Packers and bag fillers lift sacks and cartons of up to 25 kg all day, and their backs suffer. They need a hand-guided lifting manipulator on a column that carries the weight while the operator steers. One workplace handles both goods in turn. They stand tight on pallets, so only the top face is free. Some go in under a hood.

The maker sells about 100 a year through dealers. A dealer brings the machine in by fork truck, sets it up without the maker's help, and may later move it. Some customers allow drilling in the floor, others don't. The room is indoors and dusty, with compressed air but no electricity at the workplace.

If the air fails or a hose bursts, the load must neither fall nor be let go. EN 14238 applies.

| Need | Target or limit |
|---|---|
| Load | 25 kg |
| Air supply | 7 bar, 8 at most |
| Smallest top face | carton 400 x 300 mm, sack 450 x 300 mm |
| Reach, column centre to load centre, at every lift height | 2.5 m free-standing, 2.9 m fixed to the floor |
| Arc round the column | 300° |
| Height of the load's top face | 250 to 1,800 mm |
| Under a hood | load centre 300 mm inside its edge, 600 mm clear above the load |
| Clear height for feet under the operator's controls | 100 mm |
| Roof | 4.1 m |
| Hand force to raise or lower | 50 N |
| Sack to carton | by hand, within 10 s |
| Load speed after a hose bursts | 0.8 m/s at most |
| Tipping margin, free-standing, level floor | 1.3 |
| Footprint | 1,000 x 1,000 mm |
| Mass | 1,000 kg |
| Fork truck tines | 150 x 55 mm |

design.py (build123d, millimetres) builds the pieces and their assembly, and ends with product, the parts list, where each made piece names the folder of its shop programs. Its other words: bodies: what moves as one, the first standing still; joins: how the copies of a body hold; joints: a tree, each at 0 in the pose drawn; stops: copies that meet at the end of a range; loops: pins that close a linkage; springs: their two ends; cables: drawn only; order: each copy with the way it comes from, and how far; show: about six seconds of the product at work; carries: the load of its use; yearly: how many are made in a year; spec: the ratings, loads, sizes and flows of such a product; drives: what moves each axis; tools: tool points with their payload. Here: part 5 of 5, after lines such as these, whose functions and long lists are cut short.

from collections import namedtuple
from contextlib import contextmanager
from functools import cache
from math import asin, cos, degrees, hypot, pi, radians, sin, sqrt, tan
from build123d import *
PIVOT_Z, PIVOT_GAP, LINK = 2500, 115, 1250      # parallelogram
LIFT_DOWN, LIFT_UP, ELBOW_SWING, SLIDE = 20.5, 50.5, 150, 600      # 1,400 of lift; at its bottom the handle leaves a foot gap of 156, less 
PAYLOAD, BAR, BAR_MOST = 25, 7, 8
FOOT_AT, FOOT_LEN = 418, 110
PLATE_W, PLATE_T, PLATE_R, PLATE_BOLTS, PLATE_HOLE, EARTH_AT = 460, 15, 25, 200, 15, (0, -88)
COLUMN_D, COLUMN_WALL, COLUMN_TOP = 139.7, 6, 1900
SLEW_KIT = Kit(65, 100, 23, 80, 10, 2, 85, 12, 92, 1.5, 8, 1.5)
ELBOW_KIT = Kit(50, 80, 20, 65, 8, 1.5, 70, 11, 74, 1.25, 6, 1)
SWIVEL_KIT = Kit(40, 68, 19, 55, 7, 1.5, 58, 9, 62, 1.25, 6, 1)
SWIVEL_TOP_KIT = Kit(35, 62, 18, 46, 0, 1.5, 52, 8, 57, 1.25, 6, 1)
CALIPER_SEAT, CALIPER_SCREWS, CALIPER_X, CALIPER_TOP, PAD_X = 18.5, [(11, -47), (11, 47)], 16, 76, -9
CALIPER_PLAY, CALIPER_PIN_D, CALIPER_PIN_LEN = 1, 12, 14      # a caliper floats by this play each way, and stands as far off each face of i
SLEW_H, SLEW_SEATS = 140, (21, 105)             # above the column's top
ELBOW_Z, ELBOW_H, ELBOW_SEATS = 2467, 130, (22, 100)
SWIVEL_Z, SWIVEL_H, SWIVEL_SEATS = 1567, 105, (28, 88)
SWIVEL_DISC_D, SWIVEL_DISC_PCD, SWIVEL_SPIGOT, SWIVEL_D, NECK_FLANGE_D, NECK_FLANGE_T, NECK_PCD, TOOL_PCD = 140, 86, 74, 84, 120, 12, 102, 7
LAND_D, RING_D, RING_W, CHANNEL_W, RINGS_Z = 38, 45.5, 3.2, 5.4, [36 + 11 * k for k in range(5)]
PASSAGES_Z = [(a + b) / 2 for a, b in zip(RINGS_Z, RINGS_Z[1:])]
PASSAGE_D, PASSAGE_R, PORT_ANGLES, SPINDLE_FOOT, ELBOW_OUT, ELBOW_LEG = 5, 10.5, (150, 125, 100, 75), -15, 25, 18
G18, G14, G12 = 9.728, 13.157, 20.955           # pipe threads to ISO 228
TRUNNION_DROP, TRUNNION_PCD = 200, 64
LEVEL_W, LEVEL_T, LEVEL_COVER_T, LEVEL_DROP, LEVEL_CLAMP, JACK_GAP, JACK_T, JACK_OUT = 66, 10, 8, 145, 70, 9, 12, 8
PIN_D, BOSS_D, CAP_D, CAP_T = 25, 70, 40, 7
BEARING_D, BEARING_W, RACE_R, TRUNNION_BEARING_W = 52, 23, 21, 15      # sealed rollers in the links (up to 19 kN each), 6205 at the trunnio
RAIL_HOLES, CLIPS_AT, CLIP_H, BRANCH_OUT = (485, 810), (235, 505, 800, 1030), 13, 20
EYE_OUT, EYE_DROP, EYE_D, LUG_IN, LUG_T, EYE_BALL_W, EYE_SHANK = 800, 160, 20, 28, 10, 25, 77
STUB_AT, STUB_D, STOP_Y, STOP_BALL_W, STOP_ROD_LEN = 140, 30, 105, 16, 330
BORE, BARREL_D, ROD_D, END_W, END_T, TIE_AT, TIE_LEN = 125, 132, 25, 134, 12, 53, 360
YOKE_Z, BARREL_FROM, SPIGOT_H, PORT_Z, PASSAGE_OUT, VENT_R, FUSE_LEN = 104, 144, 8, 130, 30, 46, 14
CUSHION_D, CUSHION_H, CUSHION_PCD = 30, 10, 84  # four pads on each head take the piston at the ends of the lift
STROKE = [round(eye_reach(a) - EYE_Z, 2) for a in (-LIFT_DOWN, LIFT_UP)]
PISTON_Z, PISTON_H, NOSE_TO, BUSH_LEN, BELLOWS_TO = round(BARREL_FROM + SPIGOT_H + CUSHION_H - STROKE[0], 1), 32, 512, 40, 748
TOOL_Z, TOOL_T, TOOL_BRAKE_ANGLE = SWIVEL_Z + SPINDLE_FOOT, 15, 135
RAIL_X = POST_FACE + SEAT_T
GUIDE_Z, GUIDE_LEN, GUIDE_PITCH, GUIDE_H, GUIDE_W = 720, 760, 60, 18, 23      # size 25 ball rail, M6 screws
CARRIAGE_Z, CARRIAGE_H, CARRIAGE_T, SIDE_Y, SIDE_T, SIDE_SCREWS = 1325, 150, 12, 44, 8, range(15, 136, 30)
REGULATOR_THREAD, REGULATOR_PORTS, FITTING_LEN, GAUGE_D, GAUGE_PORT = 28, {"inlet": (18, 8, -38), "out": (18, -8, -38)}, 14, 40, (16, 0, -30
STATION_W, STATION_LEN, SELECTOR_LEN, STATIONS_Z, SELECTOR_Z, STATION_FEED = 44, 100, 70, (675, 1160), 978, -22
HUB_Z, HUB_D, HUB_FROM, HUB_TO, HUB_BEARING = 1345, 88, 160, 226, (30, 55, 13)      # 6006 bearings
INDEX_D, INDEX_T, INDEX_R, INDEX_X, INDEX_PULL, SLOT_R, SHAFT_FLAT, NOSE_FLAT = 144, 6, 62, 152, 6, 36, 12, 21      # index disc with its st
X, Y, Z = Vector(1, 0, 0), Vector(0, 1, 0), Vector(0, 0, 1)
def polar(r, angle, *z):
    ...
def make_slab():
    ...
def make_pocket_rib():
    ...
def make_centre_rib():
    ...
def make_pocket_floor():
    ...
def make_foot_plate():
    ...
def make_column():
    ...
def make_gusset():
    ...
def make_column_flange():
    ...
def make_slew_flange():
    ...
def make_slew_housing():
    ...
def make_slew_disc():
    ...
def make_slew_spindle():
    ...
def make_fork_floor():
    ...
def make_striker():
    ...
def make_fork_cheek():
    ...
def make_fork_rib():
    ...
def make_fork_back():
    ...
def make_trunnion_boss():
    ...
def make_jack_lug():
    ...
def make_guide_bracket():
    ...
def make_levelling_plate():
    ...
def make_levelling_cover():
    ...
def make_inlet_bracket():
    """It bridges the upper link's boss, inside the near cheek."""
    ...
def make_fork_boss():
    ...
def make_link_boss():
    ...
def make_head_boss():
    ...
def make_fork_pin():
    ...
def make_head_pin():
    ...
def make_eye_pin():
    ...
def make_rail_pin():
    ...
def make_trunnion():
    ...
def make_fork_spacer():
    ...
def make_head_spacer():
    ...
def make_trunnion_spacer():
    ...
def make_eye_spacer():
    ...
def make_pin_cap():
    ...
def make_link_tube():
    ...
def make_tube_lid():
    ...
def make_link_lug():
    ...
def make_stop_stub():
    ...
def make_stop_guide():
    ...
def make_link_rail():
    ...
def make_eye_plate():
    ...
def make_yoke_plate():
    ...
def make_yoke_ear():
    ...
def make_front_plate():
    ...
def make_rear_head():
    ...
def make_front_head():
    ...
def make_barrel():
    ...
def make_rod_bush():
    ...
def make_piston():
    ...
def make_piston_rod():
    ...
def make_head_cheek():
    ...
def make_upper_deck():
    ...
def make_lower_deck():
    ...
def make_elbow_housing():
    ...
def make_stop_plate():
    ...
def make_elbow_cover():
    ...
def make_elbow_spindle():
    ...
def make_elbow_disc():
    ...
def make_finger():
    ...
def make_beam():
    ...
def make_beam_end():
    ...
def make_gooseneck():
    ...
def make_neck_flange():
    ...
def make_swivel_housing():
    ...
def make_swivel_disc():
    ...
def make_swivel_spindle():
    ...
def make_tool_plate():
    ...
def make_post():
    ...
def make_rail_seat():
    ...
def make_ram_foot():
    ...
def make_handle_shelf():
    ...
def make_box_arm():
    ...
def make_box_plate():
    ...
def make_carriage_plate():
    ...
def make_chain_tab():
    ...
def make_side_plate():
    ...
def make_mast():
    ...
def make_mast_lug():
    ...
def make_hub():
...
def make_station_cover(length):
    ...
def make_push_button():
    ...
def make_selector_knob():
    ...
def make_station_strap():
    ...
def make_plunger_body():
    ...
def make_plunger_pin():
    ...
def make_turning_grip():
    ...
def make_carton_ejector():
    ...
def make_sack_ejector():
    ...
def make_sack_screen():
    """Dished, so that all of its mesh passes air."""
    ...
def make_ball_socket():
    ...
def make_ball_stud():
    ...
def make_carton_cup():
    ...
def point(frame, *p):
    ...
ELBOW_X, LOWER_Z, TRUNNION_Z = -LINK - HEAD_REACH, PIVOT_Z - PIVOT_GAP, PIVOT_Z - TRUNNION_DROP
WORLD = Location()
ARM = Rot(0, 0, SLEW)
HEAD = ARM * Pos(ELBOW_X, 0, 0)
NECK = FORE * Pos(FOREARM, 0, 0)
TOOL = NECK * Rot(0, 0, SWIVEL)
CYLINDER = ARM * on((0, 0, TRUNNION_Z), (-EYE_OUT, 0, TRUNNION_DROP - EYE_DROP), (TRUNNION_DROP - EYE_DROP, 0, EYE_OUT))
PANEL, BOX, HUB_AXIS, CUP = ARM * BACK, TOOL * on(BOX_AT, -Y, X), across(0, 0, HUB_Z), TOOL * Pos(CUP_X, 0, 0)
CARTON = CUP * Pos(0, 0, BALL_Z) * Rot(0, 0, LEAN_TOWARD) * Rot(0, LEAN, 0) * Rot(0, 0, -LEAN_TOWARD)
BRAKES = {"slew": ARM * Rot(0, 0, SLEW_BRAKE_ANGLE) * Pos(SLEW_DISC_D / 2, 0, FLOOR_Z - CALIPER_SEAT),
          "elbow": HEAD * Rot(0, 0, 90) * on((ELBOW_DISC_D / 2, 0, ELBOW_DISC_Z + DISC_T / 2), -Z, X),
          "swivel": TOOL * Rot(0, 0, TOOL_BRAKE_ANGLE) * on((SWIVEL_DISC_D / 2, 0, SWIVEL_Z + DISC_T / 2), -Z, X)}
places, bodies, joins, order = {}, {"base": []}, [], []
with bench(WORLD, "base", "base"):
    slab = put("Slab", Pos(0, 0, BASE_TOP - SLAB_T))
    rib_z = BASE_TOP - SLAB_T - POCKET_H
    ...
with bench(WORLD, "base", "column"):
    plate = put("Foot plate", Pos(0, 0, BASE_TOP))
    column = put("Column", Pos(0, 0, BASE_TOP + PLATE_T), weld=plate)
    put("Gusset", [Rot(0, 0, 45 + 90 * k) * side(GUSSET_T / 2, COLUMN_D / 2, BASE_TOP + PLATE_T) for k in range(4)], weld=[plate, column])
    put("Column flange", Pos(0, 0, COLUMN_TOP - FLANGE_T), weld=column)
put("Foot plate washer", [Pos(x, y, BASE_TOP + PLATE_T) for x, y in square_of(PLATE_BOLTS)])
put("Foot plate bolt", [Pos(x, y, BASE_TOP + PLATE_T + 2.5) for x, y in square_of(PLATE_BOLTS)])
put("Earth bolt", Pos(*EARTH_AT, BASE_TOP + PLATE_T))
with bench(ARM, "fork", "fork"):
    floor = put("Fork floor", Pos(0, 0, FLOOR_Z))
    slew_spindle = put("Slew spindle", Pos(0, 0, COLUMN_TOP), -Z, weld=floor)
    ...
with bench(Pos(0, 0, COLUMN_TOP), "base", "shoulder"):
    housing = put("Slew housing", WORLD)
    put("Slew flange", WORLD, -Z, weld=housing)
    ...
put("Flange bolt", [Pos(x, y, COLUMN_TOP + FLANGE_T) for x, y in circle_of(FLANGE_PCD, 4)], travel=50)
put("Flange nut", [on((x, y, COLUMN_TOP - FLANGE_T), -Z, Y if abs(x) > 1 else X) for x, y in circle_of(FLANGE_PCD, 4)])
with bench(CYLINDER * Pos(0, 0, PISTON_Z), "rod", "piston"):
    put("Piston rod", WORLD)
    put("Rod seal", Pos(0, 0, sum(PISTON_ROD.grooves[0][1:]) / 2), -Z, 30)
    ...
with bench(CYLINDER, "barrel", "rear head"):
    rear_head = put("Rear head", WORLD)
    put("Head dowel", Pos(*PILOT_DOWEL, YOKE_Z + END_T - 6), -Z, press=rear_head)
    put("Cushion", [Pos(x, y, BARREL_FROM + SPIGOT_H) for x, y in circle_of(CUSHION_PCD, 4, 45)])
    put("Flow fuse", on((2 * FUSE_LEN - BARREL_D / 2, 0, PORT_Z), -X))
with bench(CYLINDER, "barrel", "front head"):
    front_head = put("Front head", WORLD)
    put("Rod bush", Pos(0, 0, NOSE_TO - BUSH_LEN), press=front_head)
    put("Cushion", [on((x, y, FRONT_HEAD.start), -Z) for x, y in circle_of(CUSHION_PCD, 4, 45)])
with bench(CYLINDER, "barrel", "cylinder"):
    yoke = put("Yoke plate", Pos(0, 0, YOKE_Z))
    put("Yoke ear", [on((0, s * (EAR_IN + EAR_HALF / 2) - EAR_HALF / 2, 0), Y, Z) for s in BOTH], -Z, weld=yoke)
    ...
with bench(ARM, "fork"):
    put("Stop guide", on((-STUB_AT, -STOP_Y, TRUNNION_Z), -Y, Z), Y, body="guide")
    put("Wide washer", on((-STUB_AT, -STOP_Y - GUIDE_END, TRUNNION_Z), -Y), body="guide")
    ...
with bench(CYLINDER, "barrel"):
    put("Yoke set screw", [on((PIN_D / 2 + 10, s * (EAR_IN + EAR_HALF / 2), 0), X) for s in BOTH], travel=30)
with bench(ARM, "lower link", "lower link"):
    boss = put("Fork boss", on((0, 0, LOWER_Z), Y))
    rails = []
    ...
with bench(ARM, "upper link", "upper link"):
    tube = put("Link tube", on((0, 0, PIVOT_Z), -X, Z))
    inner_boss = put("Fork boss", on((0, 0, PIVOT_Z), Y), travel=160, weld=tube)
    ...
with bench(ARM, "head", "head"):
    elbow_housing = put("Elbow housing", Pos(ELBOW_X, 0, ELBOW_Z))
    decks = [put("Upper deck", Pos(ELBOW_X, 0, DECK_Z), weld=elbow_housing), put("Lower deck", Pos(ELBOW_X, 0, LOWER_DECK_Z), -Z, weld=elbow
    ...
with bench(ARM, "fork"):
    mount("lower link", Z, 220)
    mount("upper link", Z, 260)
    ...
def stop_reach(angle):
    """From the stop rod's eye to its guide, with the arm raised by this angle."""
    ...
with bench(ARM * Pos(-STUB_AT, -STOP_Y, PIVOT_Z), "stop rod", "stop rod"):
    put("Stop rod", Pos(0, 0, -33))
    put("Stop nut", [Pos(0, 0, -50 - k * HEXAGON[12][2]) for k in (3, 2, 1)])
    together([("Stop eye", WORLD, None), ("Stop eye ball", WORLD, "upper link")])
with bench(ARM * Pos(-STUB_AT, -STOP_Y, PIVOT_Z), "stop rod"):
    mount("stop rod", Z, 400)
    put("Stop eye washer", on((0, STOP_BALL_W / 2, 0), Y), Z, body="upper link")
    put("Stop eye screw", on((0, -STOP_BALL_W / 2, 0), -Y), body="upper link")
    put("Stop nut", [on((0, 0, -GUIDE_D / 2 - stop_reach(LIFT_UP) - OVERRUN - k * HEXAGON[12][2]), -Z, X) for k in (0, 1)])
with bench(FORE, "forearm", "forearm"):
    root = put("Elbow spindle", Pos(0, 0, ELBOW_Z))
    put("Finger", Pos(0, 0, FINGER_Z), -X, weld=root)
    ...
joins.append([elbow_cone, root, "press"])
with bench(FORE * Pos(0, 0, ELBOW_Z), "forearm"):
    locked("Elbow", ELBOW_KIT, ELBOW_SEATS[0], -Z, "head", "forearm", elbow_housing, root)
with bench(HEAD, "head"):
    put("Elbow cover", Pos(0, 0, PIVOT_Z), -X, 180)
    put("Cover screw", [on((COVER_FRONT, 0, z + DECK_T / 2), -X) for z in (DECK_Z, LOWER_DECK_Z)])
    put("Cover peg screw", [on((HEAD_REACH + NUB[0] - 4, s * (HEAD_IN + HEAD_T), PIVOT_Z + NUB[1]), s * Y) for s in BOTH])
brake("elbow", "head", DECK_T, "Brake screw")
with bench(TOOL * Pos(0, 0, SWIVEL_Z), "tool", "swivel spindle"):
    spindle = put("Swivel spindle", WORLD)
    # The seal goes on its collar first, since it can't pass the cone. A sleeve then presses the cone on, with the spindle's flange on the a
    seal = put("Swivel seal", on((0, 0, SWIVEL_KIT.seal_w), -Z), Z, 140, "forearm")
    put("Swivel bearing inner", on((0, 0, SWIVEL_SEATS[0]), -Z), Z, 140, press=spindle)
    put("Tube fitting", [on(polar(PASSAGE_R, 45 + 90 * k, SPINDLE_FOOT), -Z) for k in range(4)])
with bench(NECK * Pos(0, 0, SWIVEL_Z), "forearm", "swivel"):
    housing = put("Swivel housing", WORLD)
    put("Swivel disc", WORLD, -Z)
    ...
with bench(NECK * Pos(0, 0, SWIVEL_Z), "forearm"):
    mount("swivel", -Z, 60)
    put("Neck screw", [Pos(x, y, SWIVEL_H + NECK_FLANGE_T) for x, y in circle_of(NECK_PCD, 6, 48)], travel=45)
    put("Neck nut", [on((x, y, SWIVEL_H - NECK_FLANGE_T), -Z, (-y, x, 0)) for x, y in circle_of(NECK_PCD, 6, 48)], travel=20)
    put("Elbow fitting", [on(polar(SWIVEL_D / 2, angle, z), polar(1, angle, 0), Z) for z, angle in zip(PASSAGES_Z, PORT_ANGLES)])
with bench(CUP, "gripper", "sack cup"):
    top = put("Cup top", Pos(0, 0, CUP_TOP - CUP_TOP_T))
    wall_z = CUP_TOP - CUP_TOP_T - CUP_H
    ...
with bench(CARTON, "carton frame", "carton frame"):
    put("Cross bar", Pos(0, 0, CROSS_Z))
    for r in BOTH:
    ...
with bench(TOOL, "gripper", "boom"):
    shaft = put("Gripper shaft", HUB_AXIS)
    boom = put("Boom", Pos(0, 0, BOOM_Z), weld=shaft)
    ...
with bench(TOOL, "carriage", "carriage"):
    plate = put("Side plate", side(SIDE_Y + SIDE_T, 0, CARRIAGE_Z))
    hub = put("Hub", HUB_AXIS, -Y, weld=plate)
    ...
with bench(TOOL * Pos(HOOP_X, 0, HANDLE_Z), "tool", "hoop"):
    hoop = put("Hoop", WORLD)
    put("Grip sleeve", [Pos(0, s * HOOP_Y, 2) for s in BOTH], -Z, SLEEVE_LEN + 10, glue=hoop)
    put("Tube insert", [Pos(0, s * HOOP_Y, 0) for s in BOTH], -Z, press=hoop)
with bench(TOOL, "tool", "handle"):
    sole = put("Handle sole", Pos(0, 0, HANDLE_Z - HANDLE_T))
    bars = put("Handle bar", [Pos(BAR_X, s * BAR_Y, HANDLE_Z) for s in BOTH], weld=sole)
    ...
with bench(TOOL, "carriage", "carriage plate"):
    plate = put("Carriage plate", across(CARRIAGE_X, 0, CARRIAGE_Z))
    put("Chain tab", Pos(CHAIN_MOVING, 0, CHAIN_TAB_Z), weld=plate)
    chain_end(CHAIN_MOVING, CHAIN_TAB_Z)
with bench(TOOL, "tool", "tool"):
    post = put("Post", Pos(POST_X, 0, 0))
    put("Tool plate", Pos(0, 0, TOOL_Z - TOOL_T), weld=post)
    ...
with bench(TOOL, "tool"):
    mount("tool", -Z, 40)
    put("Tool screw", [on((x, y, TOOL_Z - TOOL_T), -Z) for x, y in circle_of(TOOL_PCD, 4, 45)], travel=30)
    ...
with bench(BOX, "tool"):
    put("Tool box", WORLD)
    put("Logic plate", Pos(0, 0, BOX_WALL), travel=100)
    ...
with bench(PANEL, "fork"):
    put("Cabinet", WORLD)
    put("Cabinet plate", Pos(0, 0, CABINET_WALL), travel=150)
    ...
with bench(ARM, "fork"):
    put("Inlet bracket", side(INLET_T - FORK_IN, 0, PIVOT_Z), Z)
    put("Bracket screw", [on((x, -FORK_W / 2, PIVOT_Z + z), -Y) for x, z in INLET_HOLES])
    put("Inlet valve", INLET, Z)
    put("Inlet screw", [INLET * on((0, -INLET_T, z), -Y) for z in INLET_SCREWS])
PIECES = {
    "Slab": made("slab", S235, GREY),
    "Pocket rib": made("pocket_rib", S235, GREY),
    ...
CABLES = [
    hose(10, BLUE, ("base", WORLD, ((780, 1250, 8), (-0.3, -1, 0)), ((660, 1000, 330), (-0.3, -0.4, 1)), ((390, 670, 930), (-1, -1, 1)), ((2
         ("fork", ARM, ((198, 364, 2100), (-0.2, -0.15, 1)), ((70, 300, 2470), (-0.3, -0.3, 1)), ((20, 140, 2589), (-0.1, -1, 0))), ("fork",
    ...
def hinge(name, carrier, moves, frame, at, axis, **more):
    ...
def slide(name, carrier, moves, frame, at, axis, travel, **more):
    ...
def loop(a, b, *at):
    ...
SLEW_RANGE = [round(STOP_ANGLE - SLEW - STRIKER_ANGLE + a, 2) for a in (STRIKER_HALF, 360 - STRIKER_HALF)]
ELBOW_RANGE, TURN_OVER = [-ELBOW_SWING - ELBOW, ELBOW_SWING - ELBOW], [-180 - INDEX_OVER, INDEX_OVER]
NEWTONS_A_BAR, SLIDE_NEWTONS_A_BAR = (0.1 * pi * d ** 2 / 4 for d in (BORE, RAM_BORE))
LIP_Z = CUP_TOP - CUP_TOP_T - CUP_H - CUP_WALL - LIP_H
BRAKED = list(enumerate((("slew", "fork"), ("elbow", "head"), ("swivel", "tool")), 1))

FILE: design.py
if __name__ == "__main__":
    assembly = Compound(children=[
        *[at * make_slab() for at in places["Slab"]],  # Slab
        *[at * make_pocket_rib() for at in places["Pocket rib"]],  # Pocket rib
        *[at * make_centre_rib() for at in places["Centre rib"]],  # Centre rib
        *[at * make_pocket_floor() for at in places["Pocket floor"]],  # Pocket floor
        *[at * make_foot_plate() for at in places["Foot plate"]],  # Foot plate
        *[at * make_column() for at in places["Column"]],  # Column
        *[at * make_gusset() for at in places["Gusset"]],  # Gusset
        *[at * make_column_flange() for at in places["Column flange"]],  # Column flange
        *[at * make_slew_flange() for at in places["Slew flange"]],  # Slew flange
        *[at * make_slew_housing() for at in places["Slew housing"]],  # Slew housing
        *[at * make_slew_disc() for at in places["Slew disc"]],  # Slew disc
        *[at * make_slew_spindle() for at in places["Slew spindle"]],  # Slew spindle
        *[at * make_fork_floor() for at in places["Fork floor"]],  # Fork floor
        *[at * make_striker() for at in places["Striker"]],  # Striker
        *[at * make_fork_cheek() for at in places["Fork cheek"]],  # Fork cheek
        *[at * make_fork_rib() for at in places["Fork rib"]],  # Fork rib
        *[at * make_fork_back() for at in places["Fork back"]],  # Fork back
        *[at * make_trunnion_boss() for at in places["Trunnion boss"]],  # Trunnion boss
        *[at * make_jack_lug() for at in places["Jack lug"]],  # Jack lug
        *[at * make_guide_bracket() for at in places["Guide bracket"]],  # Guide bracket
        *[at * make_levelling_plate() for at in places["Levelling plate"]],  # Levelling plate
        *[at * make_levelling_cover() for at in places["Levelling cover"]],  # Levelling cover
        *[at * make_inlet_bracket() for at in places["Inlet bracket"]],  # Inlet bracket
        *[at * make_fork_boss() for at in places["Fork boss"]],  # Fork boss
        *[at * make_link_boss() for at in places["Link boss"]],  # Link boss
        *[at * make_head_boss() for at in places["Head boss"]],  # Head boss
        *[at * make_fork_pin() for at in places["Fork pin"]],  # Fork pin
        *[at * make_head_pin() for at in places["Head pin"]],  # Head pin
        *[at * make_eye_pin() for at in places["Eye pin"]],  # Eye pin
        *[at * make_rail_pin() for at in places["Rail pin"]],  # Rail pin
        *[at * make_trunnion() for at in places["Trunnion"]],  # Trunnion
        *[at * make_fork_spacer() for at in places["Fork spacer"]],  # Fork spacer
        *[at * make_head_spacer() for at in places["Head spacer"]],  # Head spacer
        *[at * make_trunnion_spacer() for at in places["Trunnion spacer"]],  # Trunnion spacer
        *[at * make_eye_spacer() for at in places["Eye spacer"]],  # Eye spacer
        *[at * make_pin_cap() for at in places["Pin cap"]],  # Pin cap
        *[at * make_link_tube() for at in places["Link tube"]],  # Link tube
        *[at * make_tube_lid() for at in places["Tube lid"]],  # Tube lid
        *[at * make_link_lug() for at in places["Link lug"]],  # Link lug
        *[at * make_stop_stub() for at in places["Stop stub"]],  # Stop stub
        *[at * make_stop_guide() for at in places["Stop guide"]],  # Stop guide
        *[at * make_link_rail() for at in places["Link rail"]],  # Link rail
        *[at * make_eye_plate() for at in places["Eye plate"]],  # Eye plate
        *[at * make_yoke_plate() for at in places["Yoke plate"]],  # Yoke plate
        *[at * make_yoke_ear() for at in places["Yoke ear"]],  # Yoke ear
        *[at * make_front_plate() for at in places["Front plate"]],  # Front plate
        *[at * make_rear_head() for at in places["Rear head"]],  # Rear head
        *[at * make_front_head() for at in places["Front head"]],  # Front head
        *[at * make_barrel() for at in places["Barrel"]],  # Barrel
        *[at * make_rod_bush() for at in places["Rod bush"]],  # Rod bush
        *[at * make_piston() for at in places["Piston"]],  # Piston
        *[at * make_piston_rod() for at in places["Piston rod"]],  # Piston rod
        *[at * make_head_cheek() for at in places["Head cheek"]],  # Head cheek
        *[at * make_upper_deck() for at in places["Upper deck"]],  # Upper deck
        *[at * make_lower_deck() for at in places["Lower deck"]],  # Lower deck
        *[at * make_elbow_housing() for at in places["Elbow housing"]],  # Elbow housing
        *[at * make_stop_plate() for at in places["Stop plate"]],  # Stop plate
        *[at * make_elbow_cover() for at in places["Elbow cover"]],  # Elbow cover
        *[at * make_elbow_spindle() for at in places["Elbow spindle"]],  # Elbow spindle
        *[at * make_elbow_disc() for at in places["Elbow disc"]],  # Elbow disc
        *[at * make_finger() for at in places["Finger"]],  # Finger
        *[at * make_beam() for at in places["Beam"]],  # Beam
        *[at * make_beam_end() for at in places["Beam end"]],  # Beam end
        *[at * make_gooseneck() for at in places["Gooseneck"]],  # Gooseneck
        *[at * make_neck_flange() for at in places["Neck flange"]],  # Neck flange
        *[at * make_swivel_housing() for at in places["Swivel housing"]],  # Swivel housing
        *[at * make_swivel_disc() for at in places["Swivel disc"]],  # Swivel disc
        *[at * make_swivel_spindle() for at in places["Swivel spindle"]],  # Swivel spindle
        *[at * make_tool_plate() for at in places["Tool plate"]],  # Tool plate
        *[at * make_post() for at in places["Post"]],  # Post
        *[at * make_rail_seat() for at in places["Rail seat"]],  # Rail seat
        *[at * make_ram_foot() for at in places["Ram foot"]],  # Ram foot
        *[at * make_handle_shelf() for at in places["Handle shelf"]],  # Handle shelf
        *[at * make_box_arm() for at in places["Box arm"]],  # Box arm
        *[at * make_box_plate() for at in places["Box plate"]],  # Box plate
        *[at * make_carriage_plate() for at in places["Carriage plate"]],  # Carriage plate
        *[at * make_chain_tab() for at in places["Chain tab"]],  # Chain tab
        *[at * make_side_plate() for at in places["Side plate"]],  # Side plate
        *[at * make_mast() for at in places["Mast"]],  # Mast
        *[at * make_mast_lug() for at in places["Mast lug"]],  # Mast lug
        *[at * make_hub() for at in places["Hub"]],  # Hub
        *[at * make_hub_spacer() for at in places["Hub spacer"]],  # Hub spacer
        *[at * make_plunger_lug() for at in places["Plunger lug"]],  # Plunger lug
        *[at * make_hoop() for at in places["Hoop"]],  # Hoop
        *[at * make_grip_sleeve() for at in places["Grip sleeve"]],  # Grip sleeve
        *[at * make_handle_bar() for at in places["Handle bar"]],  # Handle bar
        *[at * make_handle_sole() for at in places["Handle sole"]],  # Handle sole
        *[at * make_handle_bridge() for at in places["Handle bridge"]],  # Handle bridge
        *[at * make_handle_tie() for at in places["Handle tie"]],  # Handle tie
        *[at * make_clamp_plate() for at in places["Clamp plate"]],  # Clamp plate
        *[at * make_cabinet_plate() for at in places["Cabinet plate"]],  # Cabinet plate
        *[at * make_logic_plate() for at in places["Logic plate"]],  # Logic plate
        *[at * make_gripper_shaft() for at in places["Gripper shaft"]],  # Gripper shaft
        *[at * make_index_disc() for at in places["Index disc"]],  # Index disc
        *[at * make_boom() for at in places["Boom"]],  # Boom
        *[at * make_cup_stem() for at in places["Cup stem"]],  # Cup stem
        *[at * make_hanger_plate() for at in places["Hanger plate"]],  # Hanger plate
        *[at * make_hanger_ear() for at in places["Hanger ear"]],  # Hanger ear
        *[at * make_cup_bracket() for at in places["Cup bracket"]],  # Cup bracket
        *[at * make_cup_top() for at in places["Cup top"]],  # Cup top
        *[at * make_cup_wall() for at in places["Cup wall"]],  # Cup wall
        *[at * make_cup_rim() for at in places["Cup rim"]],  # Cup rim
        *[at * make_cup_lip() for at in places["Cup lip"]],  # Cup lip
        *[at * make_boom_shelf() for at in places["Boom shelf"]],  # Boom shelf
        *[at * make_cross_bar() for at in places["Cross bar"]],  # Cross bar
        *[at * make_manifold() for at in places["Manifold"]],  # Manifold
        *[at * make_hex_bolt(20, FOOT_LEN) for at in places["Levelling foot"]],  # Levelling foot
        *[at * make_nut(20) for at in places["Foot nut"]],  # Foot nut
        *[at * make_ring(13, 24, 2.5) for at in places["Foot plate washer"]],  # Foot plate washer
        *[at * make_hex_bolt(12, 40) for at in places["Foot plate bolt"]],  # Foot plate bolt
        *[at * make_hex_bolt(8, 12) for at in places["Earth bolt"]],  # Earth bolt
        *[at * make_hex_bolt(12, 50) for at in places["Flange bolt"]],  # Flange bolt
        *[at * make_nyloc(12) for at in places["Flange nut"]],  # Flange nut
        *[at * make_sunk_screw(8, 20) for at in places["Slew disc screw"]],  # Slew disc screw
        *[at * make_socket_screw(10, 16) for at in places["Slew stop"]],  # Slew stop
        *[at * make_nut(10) for at in places["Slew stop nut"]],  # Slew stop nut
        *[at * make_socket_screw(8, 30) for at in places["Slew brake screw"]],  # Slew brake screw
        *[at * make_socket_screw(8, 25) for at in places["Brake screw"]],  # Brake screw
        *[at * make_nut(16) for at in places["Piston nut"]],  # Piston nut
        *[at * make_o_ring(13, 2) for at in places["Rod seal"]],  # Rod seal
        *[at * make_o_ring(122, 2) for at in places["Head seal"]],  # Head seal
        *[at * make_stud(10, TIE_LEN) for at in places["Tie rod"]],  # Tie rod
        *[at * make_nut(10) for at in places["Tie nut"]],  # Tie nut
        *[at * make_dowel(8, 16) for at in places["Head dowel"]],  # Head dowel
        *[at * make_nut(20, 10) for at in places["Rod locknut"]],  # Rod locknut
        *[at * make_button_screw(8, 12) for at in places["Guide screw"]],  # Guide screw
        *[at * make_ring(33.64, BEARING_D, TRUNNION_BEARING_W) for at in places["Trunnion bearing outer"]],  # Trunnion bearing outer
        *[at * make_ring(PIN_D, 33.6, TRUNNION_BEARING_W) for at in places["Trunnion bearing inner"]],  # Trunnion bearing inner
        *[at * make_button_screw(6, 12) for at in places["Keeper screw"]],  # Keeper screw
        *[at * make_stud(6, 10, 3) for at in places["Yoke set screw"]],  # Yoke set screw
        *[at * make_stud(6, 16, 3) for at in places["Rail set screw"]],  # Rail set screw
        *[at * make_sunk_screw(10, 25) for at in places["Cap screw"]],  # Cap screw
        *[at * make_hex_bolt(8, 25) for at in places["Jack screw"]],  # Jack screw
        *[at * make_button_screw(8, 30) for at in places["Levelling clamp"]],  # Levelling clamp
        *[at * make_sunk_screw(8, 25) for at in places["Fork pin screw"]],  # Fork pin screw
        *[at * make_button_screw(10, 20) for at in places["Trunnion screw"]],  # Trunnion screw
        *[at * make_ring(13, 24, 2.5) for at in places["Stop eye washer"]],  # Stop eye washer
        *[at * make_socket_screw(3, 10) for at in places["Strap screw"]],  # Strap screw
        *[at * make_socket_screw(10, 20) for at in places["Stop plate screw"]],  # Stop plate screw
        *[at * make_stud(12, STOP_ROD_LEN) for at in places["Stop rod"]],  # Stop rod
        *[at * make_nut(12) for at in places["Stop nut"]],  # Stop nut
        *[at * make_socket_screw(12, 35) for at in places["Stop eye screw"]],  # Stop eye screw
        *[at * make_sunk_screw(5, 16) for at in places["Elbow disc screw"]],  # Elbow disc screw
        *[at * make_socket_screw(10, 16) for at in places["Elbow stop"]],  # Elbow stop
        *[at * make_nut(10) for at in places["Elbow stop nut"]],  # Elbow stop nut
        *[at * make_button_screw(5, 10) for at in places["Cover screw"]],  # Cover screw
        *[at * make_button_screw(6, 16) for at in places["Cover peg screw"]],  # Cover peg screw
        *[at * make_socket_screw(8, 35) for at in places["Neck screw"]],  # Neck screw
        *[at * make_nyloc(8) for at in places["Neck nut"]],  # Neck nut
        *[at * make_sunk_screw(4, 16) for at in places["Swivel disc screw"]],  # Swivel disc screw
        *[at * make_socket_screw(6, 12) for at in places["Cup screw"]],  # Cup screw
        *[at * make_socket_screw(4, 40) for at in places["Release valve screw"]],  # Release valve screw
        *[at * make_socket_screw(6, 20) for at in places["Hanger screw"]],  # Hanger screw
        *[at * make_nyloc(6) for at in places["Hanger nut"]],  # Hanger nut
        *[at * make_nyloc(10) for at in places["Ball nut"]],  # Ball nut
        *[at * make_button_screw(6, 20) for at in places["Screen screw"]],  # Screen screw
        *[at * make_socket_screw(6, 20) for at in places["Manifold screw"]],  # Manifold screw
        *[at * make_socket_screw(6, 16) for at in places["Shelf screw"]],  # Shelf screw
        *[at * make_socket_screw(4, 35) for at in places["Valve screw"]],  # Valve screw
        *[at * make_socket_screw(4, 10) for at in places["Ejector screw"]],  # Ejector screw
        *[at * make_dowel(8, 20) for at in places["Stop dowel"]],  # Stop dowel
        *[at * make_hex_bolt(12, 40) for at in places["Hanger bolt"]],  # Hanger bolt
        *[at * make_nyloc(12) for at in places["Hanger bolt nut"]],  # Hanger bolt nut
        *[at * make_sunk_screw(8, 20) for at in places["Hoop screw"]],  # Hoop screw
        *[at * make_button_screw(5, 10) for at in places["Saddle screw"]],  # Saddle screw
        *[at * make_socket_screw(5, 16) for at in places["Chain screw"]],  # Chain screw
        *[at * make_socket_screw(6, 20) for at in places["Rail screw"]],  # Rail screw
        *[at * make_socket_screw(6, 20) for at in places["Block screw"]],  # Block screw
        *[at * make_socket_screw(8, 20) for at in places["Ram screw"]],  # Ram screw
        *[at * make_socket_screw(6, 20) for at in places["Side screw"]],  # Side screw
        *[at * make_nut(16, 8) for at in places["Mast nut"]],  # Mast nut
        *[at * make_socket_screw(8, 25) for at in places["Tool screw"]],  # Tool screw
        *[at * make_socket_screw(6, 12) for at in places["Bridge screw"]],  # Bridge screw
        *[at * make_socket_screw(8, 70) for at in places["Clamp screw"]],  # Clamp screw
        *[at * make_nyloc(8) for at in places["Clamp nut"]],  # Clamp nut
        *[at * make_sunk_screw(5, 16) for at in places["Panel screw"]],  # Panel screw
        *[at * make_button_screw(6, 16) for at in places["Bracket screw"]],  # Bracket screw
        *[at * make_button_screw(5, 25) for at in places["Lid screw"]],  # Lid screw
        *[at * make_button_screw(5, 30) for at in places["Door screw"]],  # Door screw
        *[at * make_socket_screw(6, 10) for at in places["Reservoir screw"]],  # Reservoir screw
        *[at * make_button_screw(5, 12) for at in places["Inlet screw"]],  # Inlet screw
        *[at * make_ring(10.5, 30, 2.5) for at in places["Trunnion washer"]],  # Trunnion washer
        *[at * make_ring(6.4, 18, 1.6) for at in places["Bearing keeper"]],  # Bearing keeper
        *[at * make_ring(8.4, 24, 2) for at in places["Wide washer"]],  # Wide washer
        *[at * make_pivot_outer() for at in places["Pivot bearing outer"]],  # Pivot bearing outer
        *[at * make_pivot_inner() for at in places["Pivot bearing inner"]],  # Pivot bearing inner
        *[at * make_bearing_cup(SLEW_KIT) for at in places["Slew bearing outer"]],  # Slew bearing outer
        *[at * make_bearing_cone(SLEW_KIT) for at in places["Slew bearing inner"]],  # Slew bearing inner
        *[at * make_bearing_cup(ELBOW_KIT) for at in places["Elbow bearing outer"]],  # Elbow bearing outer
        *[at * make_bearing_cone(ELBOW_KIT) for at in places["Elbow bearing inner"]],  # Elbow bearing inner
        *[at * make_bearing_cup(SWIVEL_KIT) for at in places["Swivel bearing outer"]],  # Swivel bearing outer
        *[at * make_bearing_cone(SWIVEL_KIT) for at in places["Swivel bearing inner"]],  # Swivel bearing inner
        *[at * make_bearing_cup(SWIVEL_TOP_KIT) for at in places["Swivel top bearing outer"]],  # Swivel top bearing outer
        *[at * make_bearing_cone(SWIVEL_TOP_KIT) for at in places["Swivel top bearing inner"]],  # Swivel top bearing inner
        *[at * make_ring(38.24, *HUB_BEARING[1:]) for at in places["Hub bearing outer"]],  # Hub bearing outer
        *[at * make_ring(HUB_BEARING[0], 38.2, HUB_BEARING[2]) for at in places["Hub bearing inner"]],  # Hub bearing inner
        *[at * make_shaft_seal(SLEW_KIT) for at in places["Slew seal"]],  # Slew seal
        *[at * make_shaft_seal(ELBOW_KIT) for at in places["Elbow seal"]],  # Elbow seal
        *[at * make_shaft_seal(SWIVEL_KIT) for at in places["Swivel seal"]],  # Swivel seal
        *[at * make_ring(LAND_D - 0.6, RING_D + 0.4, RING_W - 0.2) for at in places["Rotary seal"]],  # Rotary seal
        *[at * make_lip_seal() for at in places["Piston seal"]],  # Piston seal
        *[at * make_tab_washer(SLEW_KIT) for at in places["Slew tab washer"]],  # Slew tab washer
        *[at * make_tab_washer(ELBOW_KIT) for at in places["Elbow tab washer"]],  # Elbow tab washer
        *[at * make_tab_washer(SWIVEL_TOP_KIT) for at in places["Swivel tab washer"]],  # Swivel tab washer
        *[at * make_locknut(SLEW_KIT) for at in places["Slew locknut"]],  # Slew locknut
        *[at * make_locknut(ELBOW_KIT) for at in places["Elbow locknut"]],  # Elbow locknut
        *[at * make_locknut(SWIVEL_TOP_KIT) for at in places["Swivel locknut"]],  # Swivel locknut
        *[at * make_caliper() for at in places["Caliper"]],  # Caliper
        *[at * make_caliper_pad() for at in places["Caliper pad"]],  # Caliper pad
        *[at * make_caliper_pin() for at in places["Caliper pin"]],  # Caliper pin
        *[at * make_guide_band() for at in places["Guide band"]],  # Guide band
        *[at * make_plug(G18, 13, 16) for at in places["Vent silencer"]],  # Vent silencer
        *[at * make_plug(G18, 14, 4) for at in places["Manifold plug"]],  # Manifold plug
        *[at * make_fitting(G18, 13, FITTING_LEN) for at in places["Tube fitting"]],  # Tube fitting
        *[at * make_elbow_fitting() for at in places["Elbow fitting"]],  # Elbow fitting
        *[at * make_blocking_valve() for at in places["Blocking valve"]],  # Blocking valve
        *[at * make_ring(10, G12, FUSE_LEN) for at in places["Flow fuse"]],  # Flow fuse
        *[at * make_buffer(CUSHION_D, CUSHION_H) for at in places["Cushion"]],  # Cushion
        *[at * make_bellows() for at in places["Bellows"]],  # Bellows
        *[at * make_rod_end(EYE_D, 50, 18, EYE_SHANK, 30, 20) for at in places["Rod eye"]],  # Rod eye
        *[at * make_rod_end_ball(EYE_D, EYE_BALL_W) for at in places["Rod eye ball"]],  # Rod eye ball
        *[at * make_rod_end(12, 32, 12, 50, 19, 12) for at in places["Stop eye"]],  # Stop eye
        *[at * make_rod_end_ball(12, STOP_BALL_W) for at in places["Stop eye ball"]],  # Stop eye ball
        *[at * make_conduit_clip() for at in places["Conduit clip"]],  # Conduit clip
        *[at * make_conduit_clip(BRANCH_OUT) for at in places["Conduit branch"]],  # Conduit branch
        *[at * make_grommet() for at in places["Grommet"]],  # Grommet
        *[at * make_valve("Release valve") for at in places["Release valve"]],  # Release valve
        *[at * make_valve("Selector valve") for at in places["Selector valve"]],  # Selector valve
        *[at * make_valve("Tube terminal") for at in places["Tube terminal"]],  # Tube terminal
        *[at * make_sack_ejector() for at in places["Sack ejector"]],  # Sack ejector
        *[at * make_sack_screen() for at in places["Sack screen"]],  # Sack screen
        *[at * make_carton_ejector() for at in places["Carton ejector"]],  # Carton ejector
        *[at * make_carton_cup() for at in places["Carton cup"]],  # Carton cup
        *[at * make_ball_stud() for at in places["Ball stud"]],  # Ball stud
        *[at * make_ball_socket() for at in places["Ball socket"]],  # Ball socket
        *[at * make_turning_grip() for at in places["Turning grip"]],  # Turning grip
        *[at * make_ring(30.1, 37, 2) for at in places["Hub shim"]],  # Hub shim
        *[at * make_plunger_body() for at in places["Plunger body"]],  # Plunger body
        *[at * make_plunger_pin() for at in places["Plunger pin"]],  # Plunger pin
        *[at * make_tube_insert() for at in places["Tube insert"]],  # Tube insert
        *[at * make_station_base(STATION_LEN) for at in places["Button station base"]],  # Button station base
        *[at * make_station_cover(STATION_LEN) for at in places["Button station cover"]],  # Button station cover
        *[at * make_push_button() for at in places["Push button"]],  # Push button
        *[at * make_selector_knob() for at in places["Slide knob"]],  # Slide knob
        *[at * make_station_base(SELECTOR_LEN) for at in places["Selector station base"]],  # Selector station base
        *[at * make_station_cover(SELECTOR_LEN) for at in places["Selector station cover"]],  # Selector station cover
        *[at * make_selector_knob() for at in places["Selector knob"]],  # Selector knob
        *[at * make_station_strap() for at in places["Station strap"]],  # Station strap
        *[at * make_pipe_saddle() for at in places["Pipe saddle"]],  # Pipe saddle
        *[at * make_chain_end() for at in places["Chain end"]],  # Chain end
        *[at * make_post_plug() for at in places["Post plug"]],  # Post plug
        *[at * make_guide_rail() for at in places["Guide rail"]],  # Guide rail
        *[at * make_guide_block() for at in places["Guide block"]],  # Guide block
        *[at * make_buffer(20, 10) for at in places["Buffer"]],  # Buffer
        *[at * make_slide_cylinder() for at in places["Slide cylinder"]],  # Slide cylinder
        *[at * make_slide_rod() for at in places["Slide rod"]],  # Slide rod
        *[at * make_check_valve() for at in places["Check valve"]],  # Check valve
        *[at * make_tool_box() for at in places["Tool box"]],  # Tool box
        *[at * make_box_lid() for at in places["Box lid"]],  # Box lid
        *[at * make_cabinet() for at in places["Cabinet"]],  # Cabinet
        *[at * make_cabinet_door() for at in places["Cabinet door"]],  # Cabinet door
        *[at * make_gland() for at in places["Gland"]],  # Gland
        *[at * make_gland_nut() for at in places["Gland nut"]],  # Gland nut
        *[at * make_filter_regulator() for at in places["Filter regulator"]],  # Filter regulator
        *[at * make_valve("Non-return valve") for at in places["Non-return valve"]],  # Non-return valve
        *[at * make_valve("Main distributor") for at in places["Main distributor"]],  # Main distributor
        *[at * make_valve("Distributor") for at in places["Distributor"]],  # Distributor
        *[at * make_valve("Run distributor") for at in places["Run distributor"]],  # Run distributor
        *[at * make_precision_regulator() for at in places["Precision regulator"]],  # Precision regulator
        *[at * make_ring(REGULATOR_THREAD, 36, 6) for at in places["Regulator nut"]],  # Regulator nut
        *[at * make_vacuum_gauge() for at in places["Vacuum gauge"]],  # Vacuum gauge
        *[at * make_ring(GAUGE_D, 48, 6) for at in places["Gauge nut"]],  # Gauge nut

        *[at * make_relay_valve() for at in places["Relay valve"]],  # Relay valve
        *[at * make_valve("Pressure valve") for at in places["Pressure valve"]],  # Pressure valve
        *[at * make_whistle() for at in places["Whistle"]],  # Whistle
        *[at * make_valve("Bulkhead") for at in places["Bulkhead"]],  # Bulkhead
        *[at * make_valve("Impulse valve") for at in places["Impulse valve"]],  # Impulse valve
        *[at * make_valve("Two-hand valve") for at in places["Two-hand valve"]],  # Two-hand valve
        *[at * make_valve("Unload valve") for at in places["Unload valve"]],  # Unload valve
        *[at * make_valve("Vacuum sensor") for at in places["Vacuum sensor"]],  # Vacuum sensor
        *[at * make_valve("Release timer") for at in places["Release timer"]],  # Release timer
        *[at * make_valve("Slide valve") for at in places["Slide valve"]],  # Slide valve
        *[at * make_reservoir() for at in places["Reservoir"]],  # Reservoir
        *[at * make_safety_valve() for at in places["Safety valve"]],  # Safety valve
        *[at * make_drain_cock() for at in places["Drain cock"]],  # Drain cock
        *[at * make_inlet_valve() for at in places["Inlet valve"]],  # Inlet valve
    ])

product = {
    "name": "Air-balanced column manipulator, 25 kg, with sack and carton gripper",
    "yearly": 100,
    "pieces": PIECES,
    "bodies": bodies,
    "joins": joins,
    "joints": [
        # Slew, elbow and swivel swing by hand and are parked by their spring brakes (245, 215 and 95 Nm), which stand released here
        hinge("slew", "base", "fork", WORLD, (0, 0, COLUMN_TOP + SLEW_H / 2), Z, range=SLEW_RANGE, holds_by="hand"),
        # The lift floats on the air in its cylinder and is guided by hand
        hinge("lift", "fork", "upper link", ARM, (0, 0, PIVOT_Z), Y, range=[-LIFT_DOWN, LIFT_UP], holds_by="load"),
        hinge("head pivot", "upper link", "head", ARM, (-LINK, 0, PIVOT_Z), Y),
        hinge("lower pivot", "fork", "lower link", ARM, (0, 0, LOWER_Z), Y),
        hinge("trunnion", "fork", "barrel", ARM, (0, 0, TRUNNION_Z), Y),
        slide("lift cylinder", "barrel", "rod", CYLINDER, (0, 0, PISTON_Z), Z, STROKE),
        hinge("stop guide", "fork", "guide", ARM, (-STUB_AT, -STOP_Y, TRUNNION_Z), Y),
        slide("stop rod", "guide", "stop rod", ARM, (-STUB_AT, -STOP_Y, TRUNNION_Z), Z, [round(stop_reach(a) - TRUNNION_DROP, 1) for a in (-LIFT_DOWN, LIFT_UP)]),
        # The forearm passes over the fork with the arm level or raised; with the arm lowered it works on either side of the column
        hinge("elbow", "head", "forearm", HEAD, (0, 0, ELBOW_Z + ELBOW_H / 2), Z, range=ELBOW_RANGE, holds_by="hand"),
        hinge("swivel", "forearm", "tool", NECK, (0, 0, SWIVEL_Z + SWIVEL_H / 2), Z, holds_by="hand"),
        slide("slide", "tool", "carriage", TOOL, (RAIL_X + GUIDE_H, 0, CARRIAGE_Z + CARRIAGE_H / 2), Z, [-SLIDE, 0]),
        slide("plunger", "carriage", "plunger", TOOL, (HUB_FROM + JACK_T, -INDEX_R, HUB_Z), X, [0, INDEX_PULL]),
        hinge("gripper change", "carriage", "gripper", TOOL, ((HUB_FROM + HUB_TO) / 2, 0, HUB_Z), X, range=TURN_OVER, after={"plunger": INDEX_PULL},
              holds_by=["Plunger pin-1", "Index disc-1"]),
        {**hinge("carton ball", "gripper", "carton frame", CARTON, (0, 0, 0), Z, slack=True), "type": "ball"},
        *[slide(f"{name} caliper", carrier, f"{name} caliper", BRAKES[name], (CALIPER_SCREWS[0][0], 0, CALIPER_SEAT - CALIPER_PIN_LEN / 2), Z, [-CALIPER_PLAY, CALIPER_PLAY],
                holds_by=[f"Caliper-{k}", f"Caliper pin-{2 * k}"]) for k, (name, carrier) in BRAKED],
        *[slide(f"{name} brake", f"{name} caliper", f"{name} pad", BRAKES[name], (PAD_X, 0, CALIPER_SEAT), -Z, [0, 2 * CALIPER_PLAY], after={f"{name} caliper": CALIPER_PLAY})
          for _, (name, _) in BRAKED],
    ],
    "loops": [loop("lower link", "head", -LINK, 0, LOWER_Z), loop("rod", "upper link", -EYE_OUT, 0, PIVOT_Z - EYE_DROP), loop("stop rod", "upper link", -STUB_AT, -STOP_Y, PIVOT_Z)],
    "stops": [
        *[{"joint": "slew", "at": at, "between": ["Striker-1", "Slew stop-1"]} for at in SLEW_RANGE],
        *[{"joint": joint, "at": at, "between": pair}
          for joint, ends in (("lift", (-LIFT_DOWN, LIFT_UP)), ("lift cylinder", STROKE)) for at, pair in zip(ends, (["Piston-1", "Cushion-1"], ["Piston-1", "Cushion-5"]))],
        {"joint": "elbow", "at": ELBOW_RANGE[0], "between": ["Finger-1", "Stop plate-2"]},
        {"joint": "elbow", "at": ELBOW_RANGE[1], "between": ["Finger-1", "Stop plate-1"]},
        {"joint": "slide", "at": -SLIDE, "between": ["Carriage plate-1", "Buffer-1"]},
        {"joint": "slide", "at": 0, "between": ["Slide rod-1", "Slide cylinder-1"]},
        *[{"joint": "gripper change", "at": at, "between": ["Index disc-1", "Stop dowel-1"]} for at in TURN_OVER],
        *[{"joint": f"{name} {joint}", "at": at * CALIPER_PLAY, "between": pair} for k, (name, _) in BRAKED
          for joint, at, pair in (("caliper", -1, [f"Caliper-{k}", f"Caliper pin-{2 * k}"]), ("caliper", 1, [f"Caliper-{k}", f"{name.capitalize()} disc-1"]),
                                  ("brake", 2, [f"Caliper pad-{k}", f"{name.capitalize()} disc-1"]))],
    ],
    "drives": [
        # On its lever of 200 mm the cylinder gives the lift 1,700 Nm at 7 bar, and 23 degrees a second.
        # Neither cylinder has a brake: the blocking valve and the check valves shut the air in, on which the stopped arm gives by 2 N a mm
        {"joint": "lift cylinder", "by": ["Barrel-1", "Piston-1"], "rated": round(BAR * NEWTONS_A_BAR), "peak": round(BAR_MOST * NEWTONS_A_BAR), "speed": 80},
        {"joint": "slide", "by": ["Slide cylinder-1", "Slide rod-1"], "rated": round(BAR * SLIDE_NEWTONS_A_BAR), "peak": round(BAR_MOST * SLIDE_NEWTONS_A_BAR), "speed": 150},
    ],
    # On a level floor the ballast alone has a margin of 1.5 against tipping for loaded work within 100 degrees of the folded elbow, and of 1.15 at full stretch.
    # Standing free, it has the elbow's two sector stops set in the holes at 105 degrees, which end the swing at 99 and keep that margin.
    # For work beyond them four bonded anchors M12 x 330 of the site go through the foot plate, the slab and the pocket floor, and take up to 4.4 kN each
    "tools": [{"on": "Cup rim-1", "at": point(CUP, 0, 0, LIP_Z), "payload_kg": PAYLOAD}],
    # The bellows only follows the rod, from 178 to 403 long, and pushes nothing
    "springs": [{"copy": "Bellows-1", "from": ["barrel", point(CYLINDER, 0, 0, NOSE_TO - 13)], "to": ["rod", point(CYLINDER, 0, 0, BELLOWS_TO)]}],
    "cables": CABLES,
    "order": order,
    "show": [
        {"move": {"lift": 28, "elbow": -45, "slew": 25}, "seconds": 1.5},
        {"move": {"slew": 70, "swivel": 60, "lift": -10, "slide": -400}, "seconds": 1.8},
        {"move": {"plunger": INDEX_PULL, "lift": 10}, "seconds": 0.5},
        {"move": {"gripper change": -180, "slide": -100}, "seconds": 1.2},
        {"move": {"plunger": 0}, "seconds": 0.2},
        {"move": {"slew": 0, "elbow": 0, "swivel": 0, "lift": 0, "slide": 0}, "seconds": 1.6},
    ],
    "carries": [{"on": ["Cup top-1"], "newtons": round(PAYLOAD * 9.81)}],
    "spec": {"grams": 780000, "mates": [["Slab-1", f"PCD {2 * PLATE_BOLTS}"]],
             "flows": [{"of": "air", "bar": BAR, "in": point(CYLINDER, -BARREL_D / 2 - 20, 0, PORT_Z + 20), "out": point(CYLINDER, -PASSAGE_OUT, 0, BARREL_FROM + 2), "bore": 8},
                       *[{"of": "air", "bar": BAR, "in": point(NECK, *polar(SWIVEL_D / 2 - 9, angle, SWIVEL_Z + z)), "out": point(TOOL, *polar(PASSAGE_R, 45 + 90 * k, TOOL_Z + 14))}
                         for k, (z, angle) in enumerate(zip(PASSAGES_Z, PORT_ANGLES))]]},
}
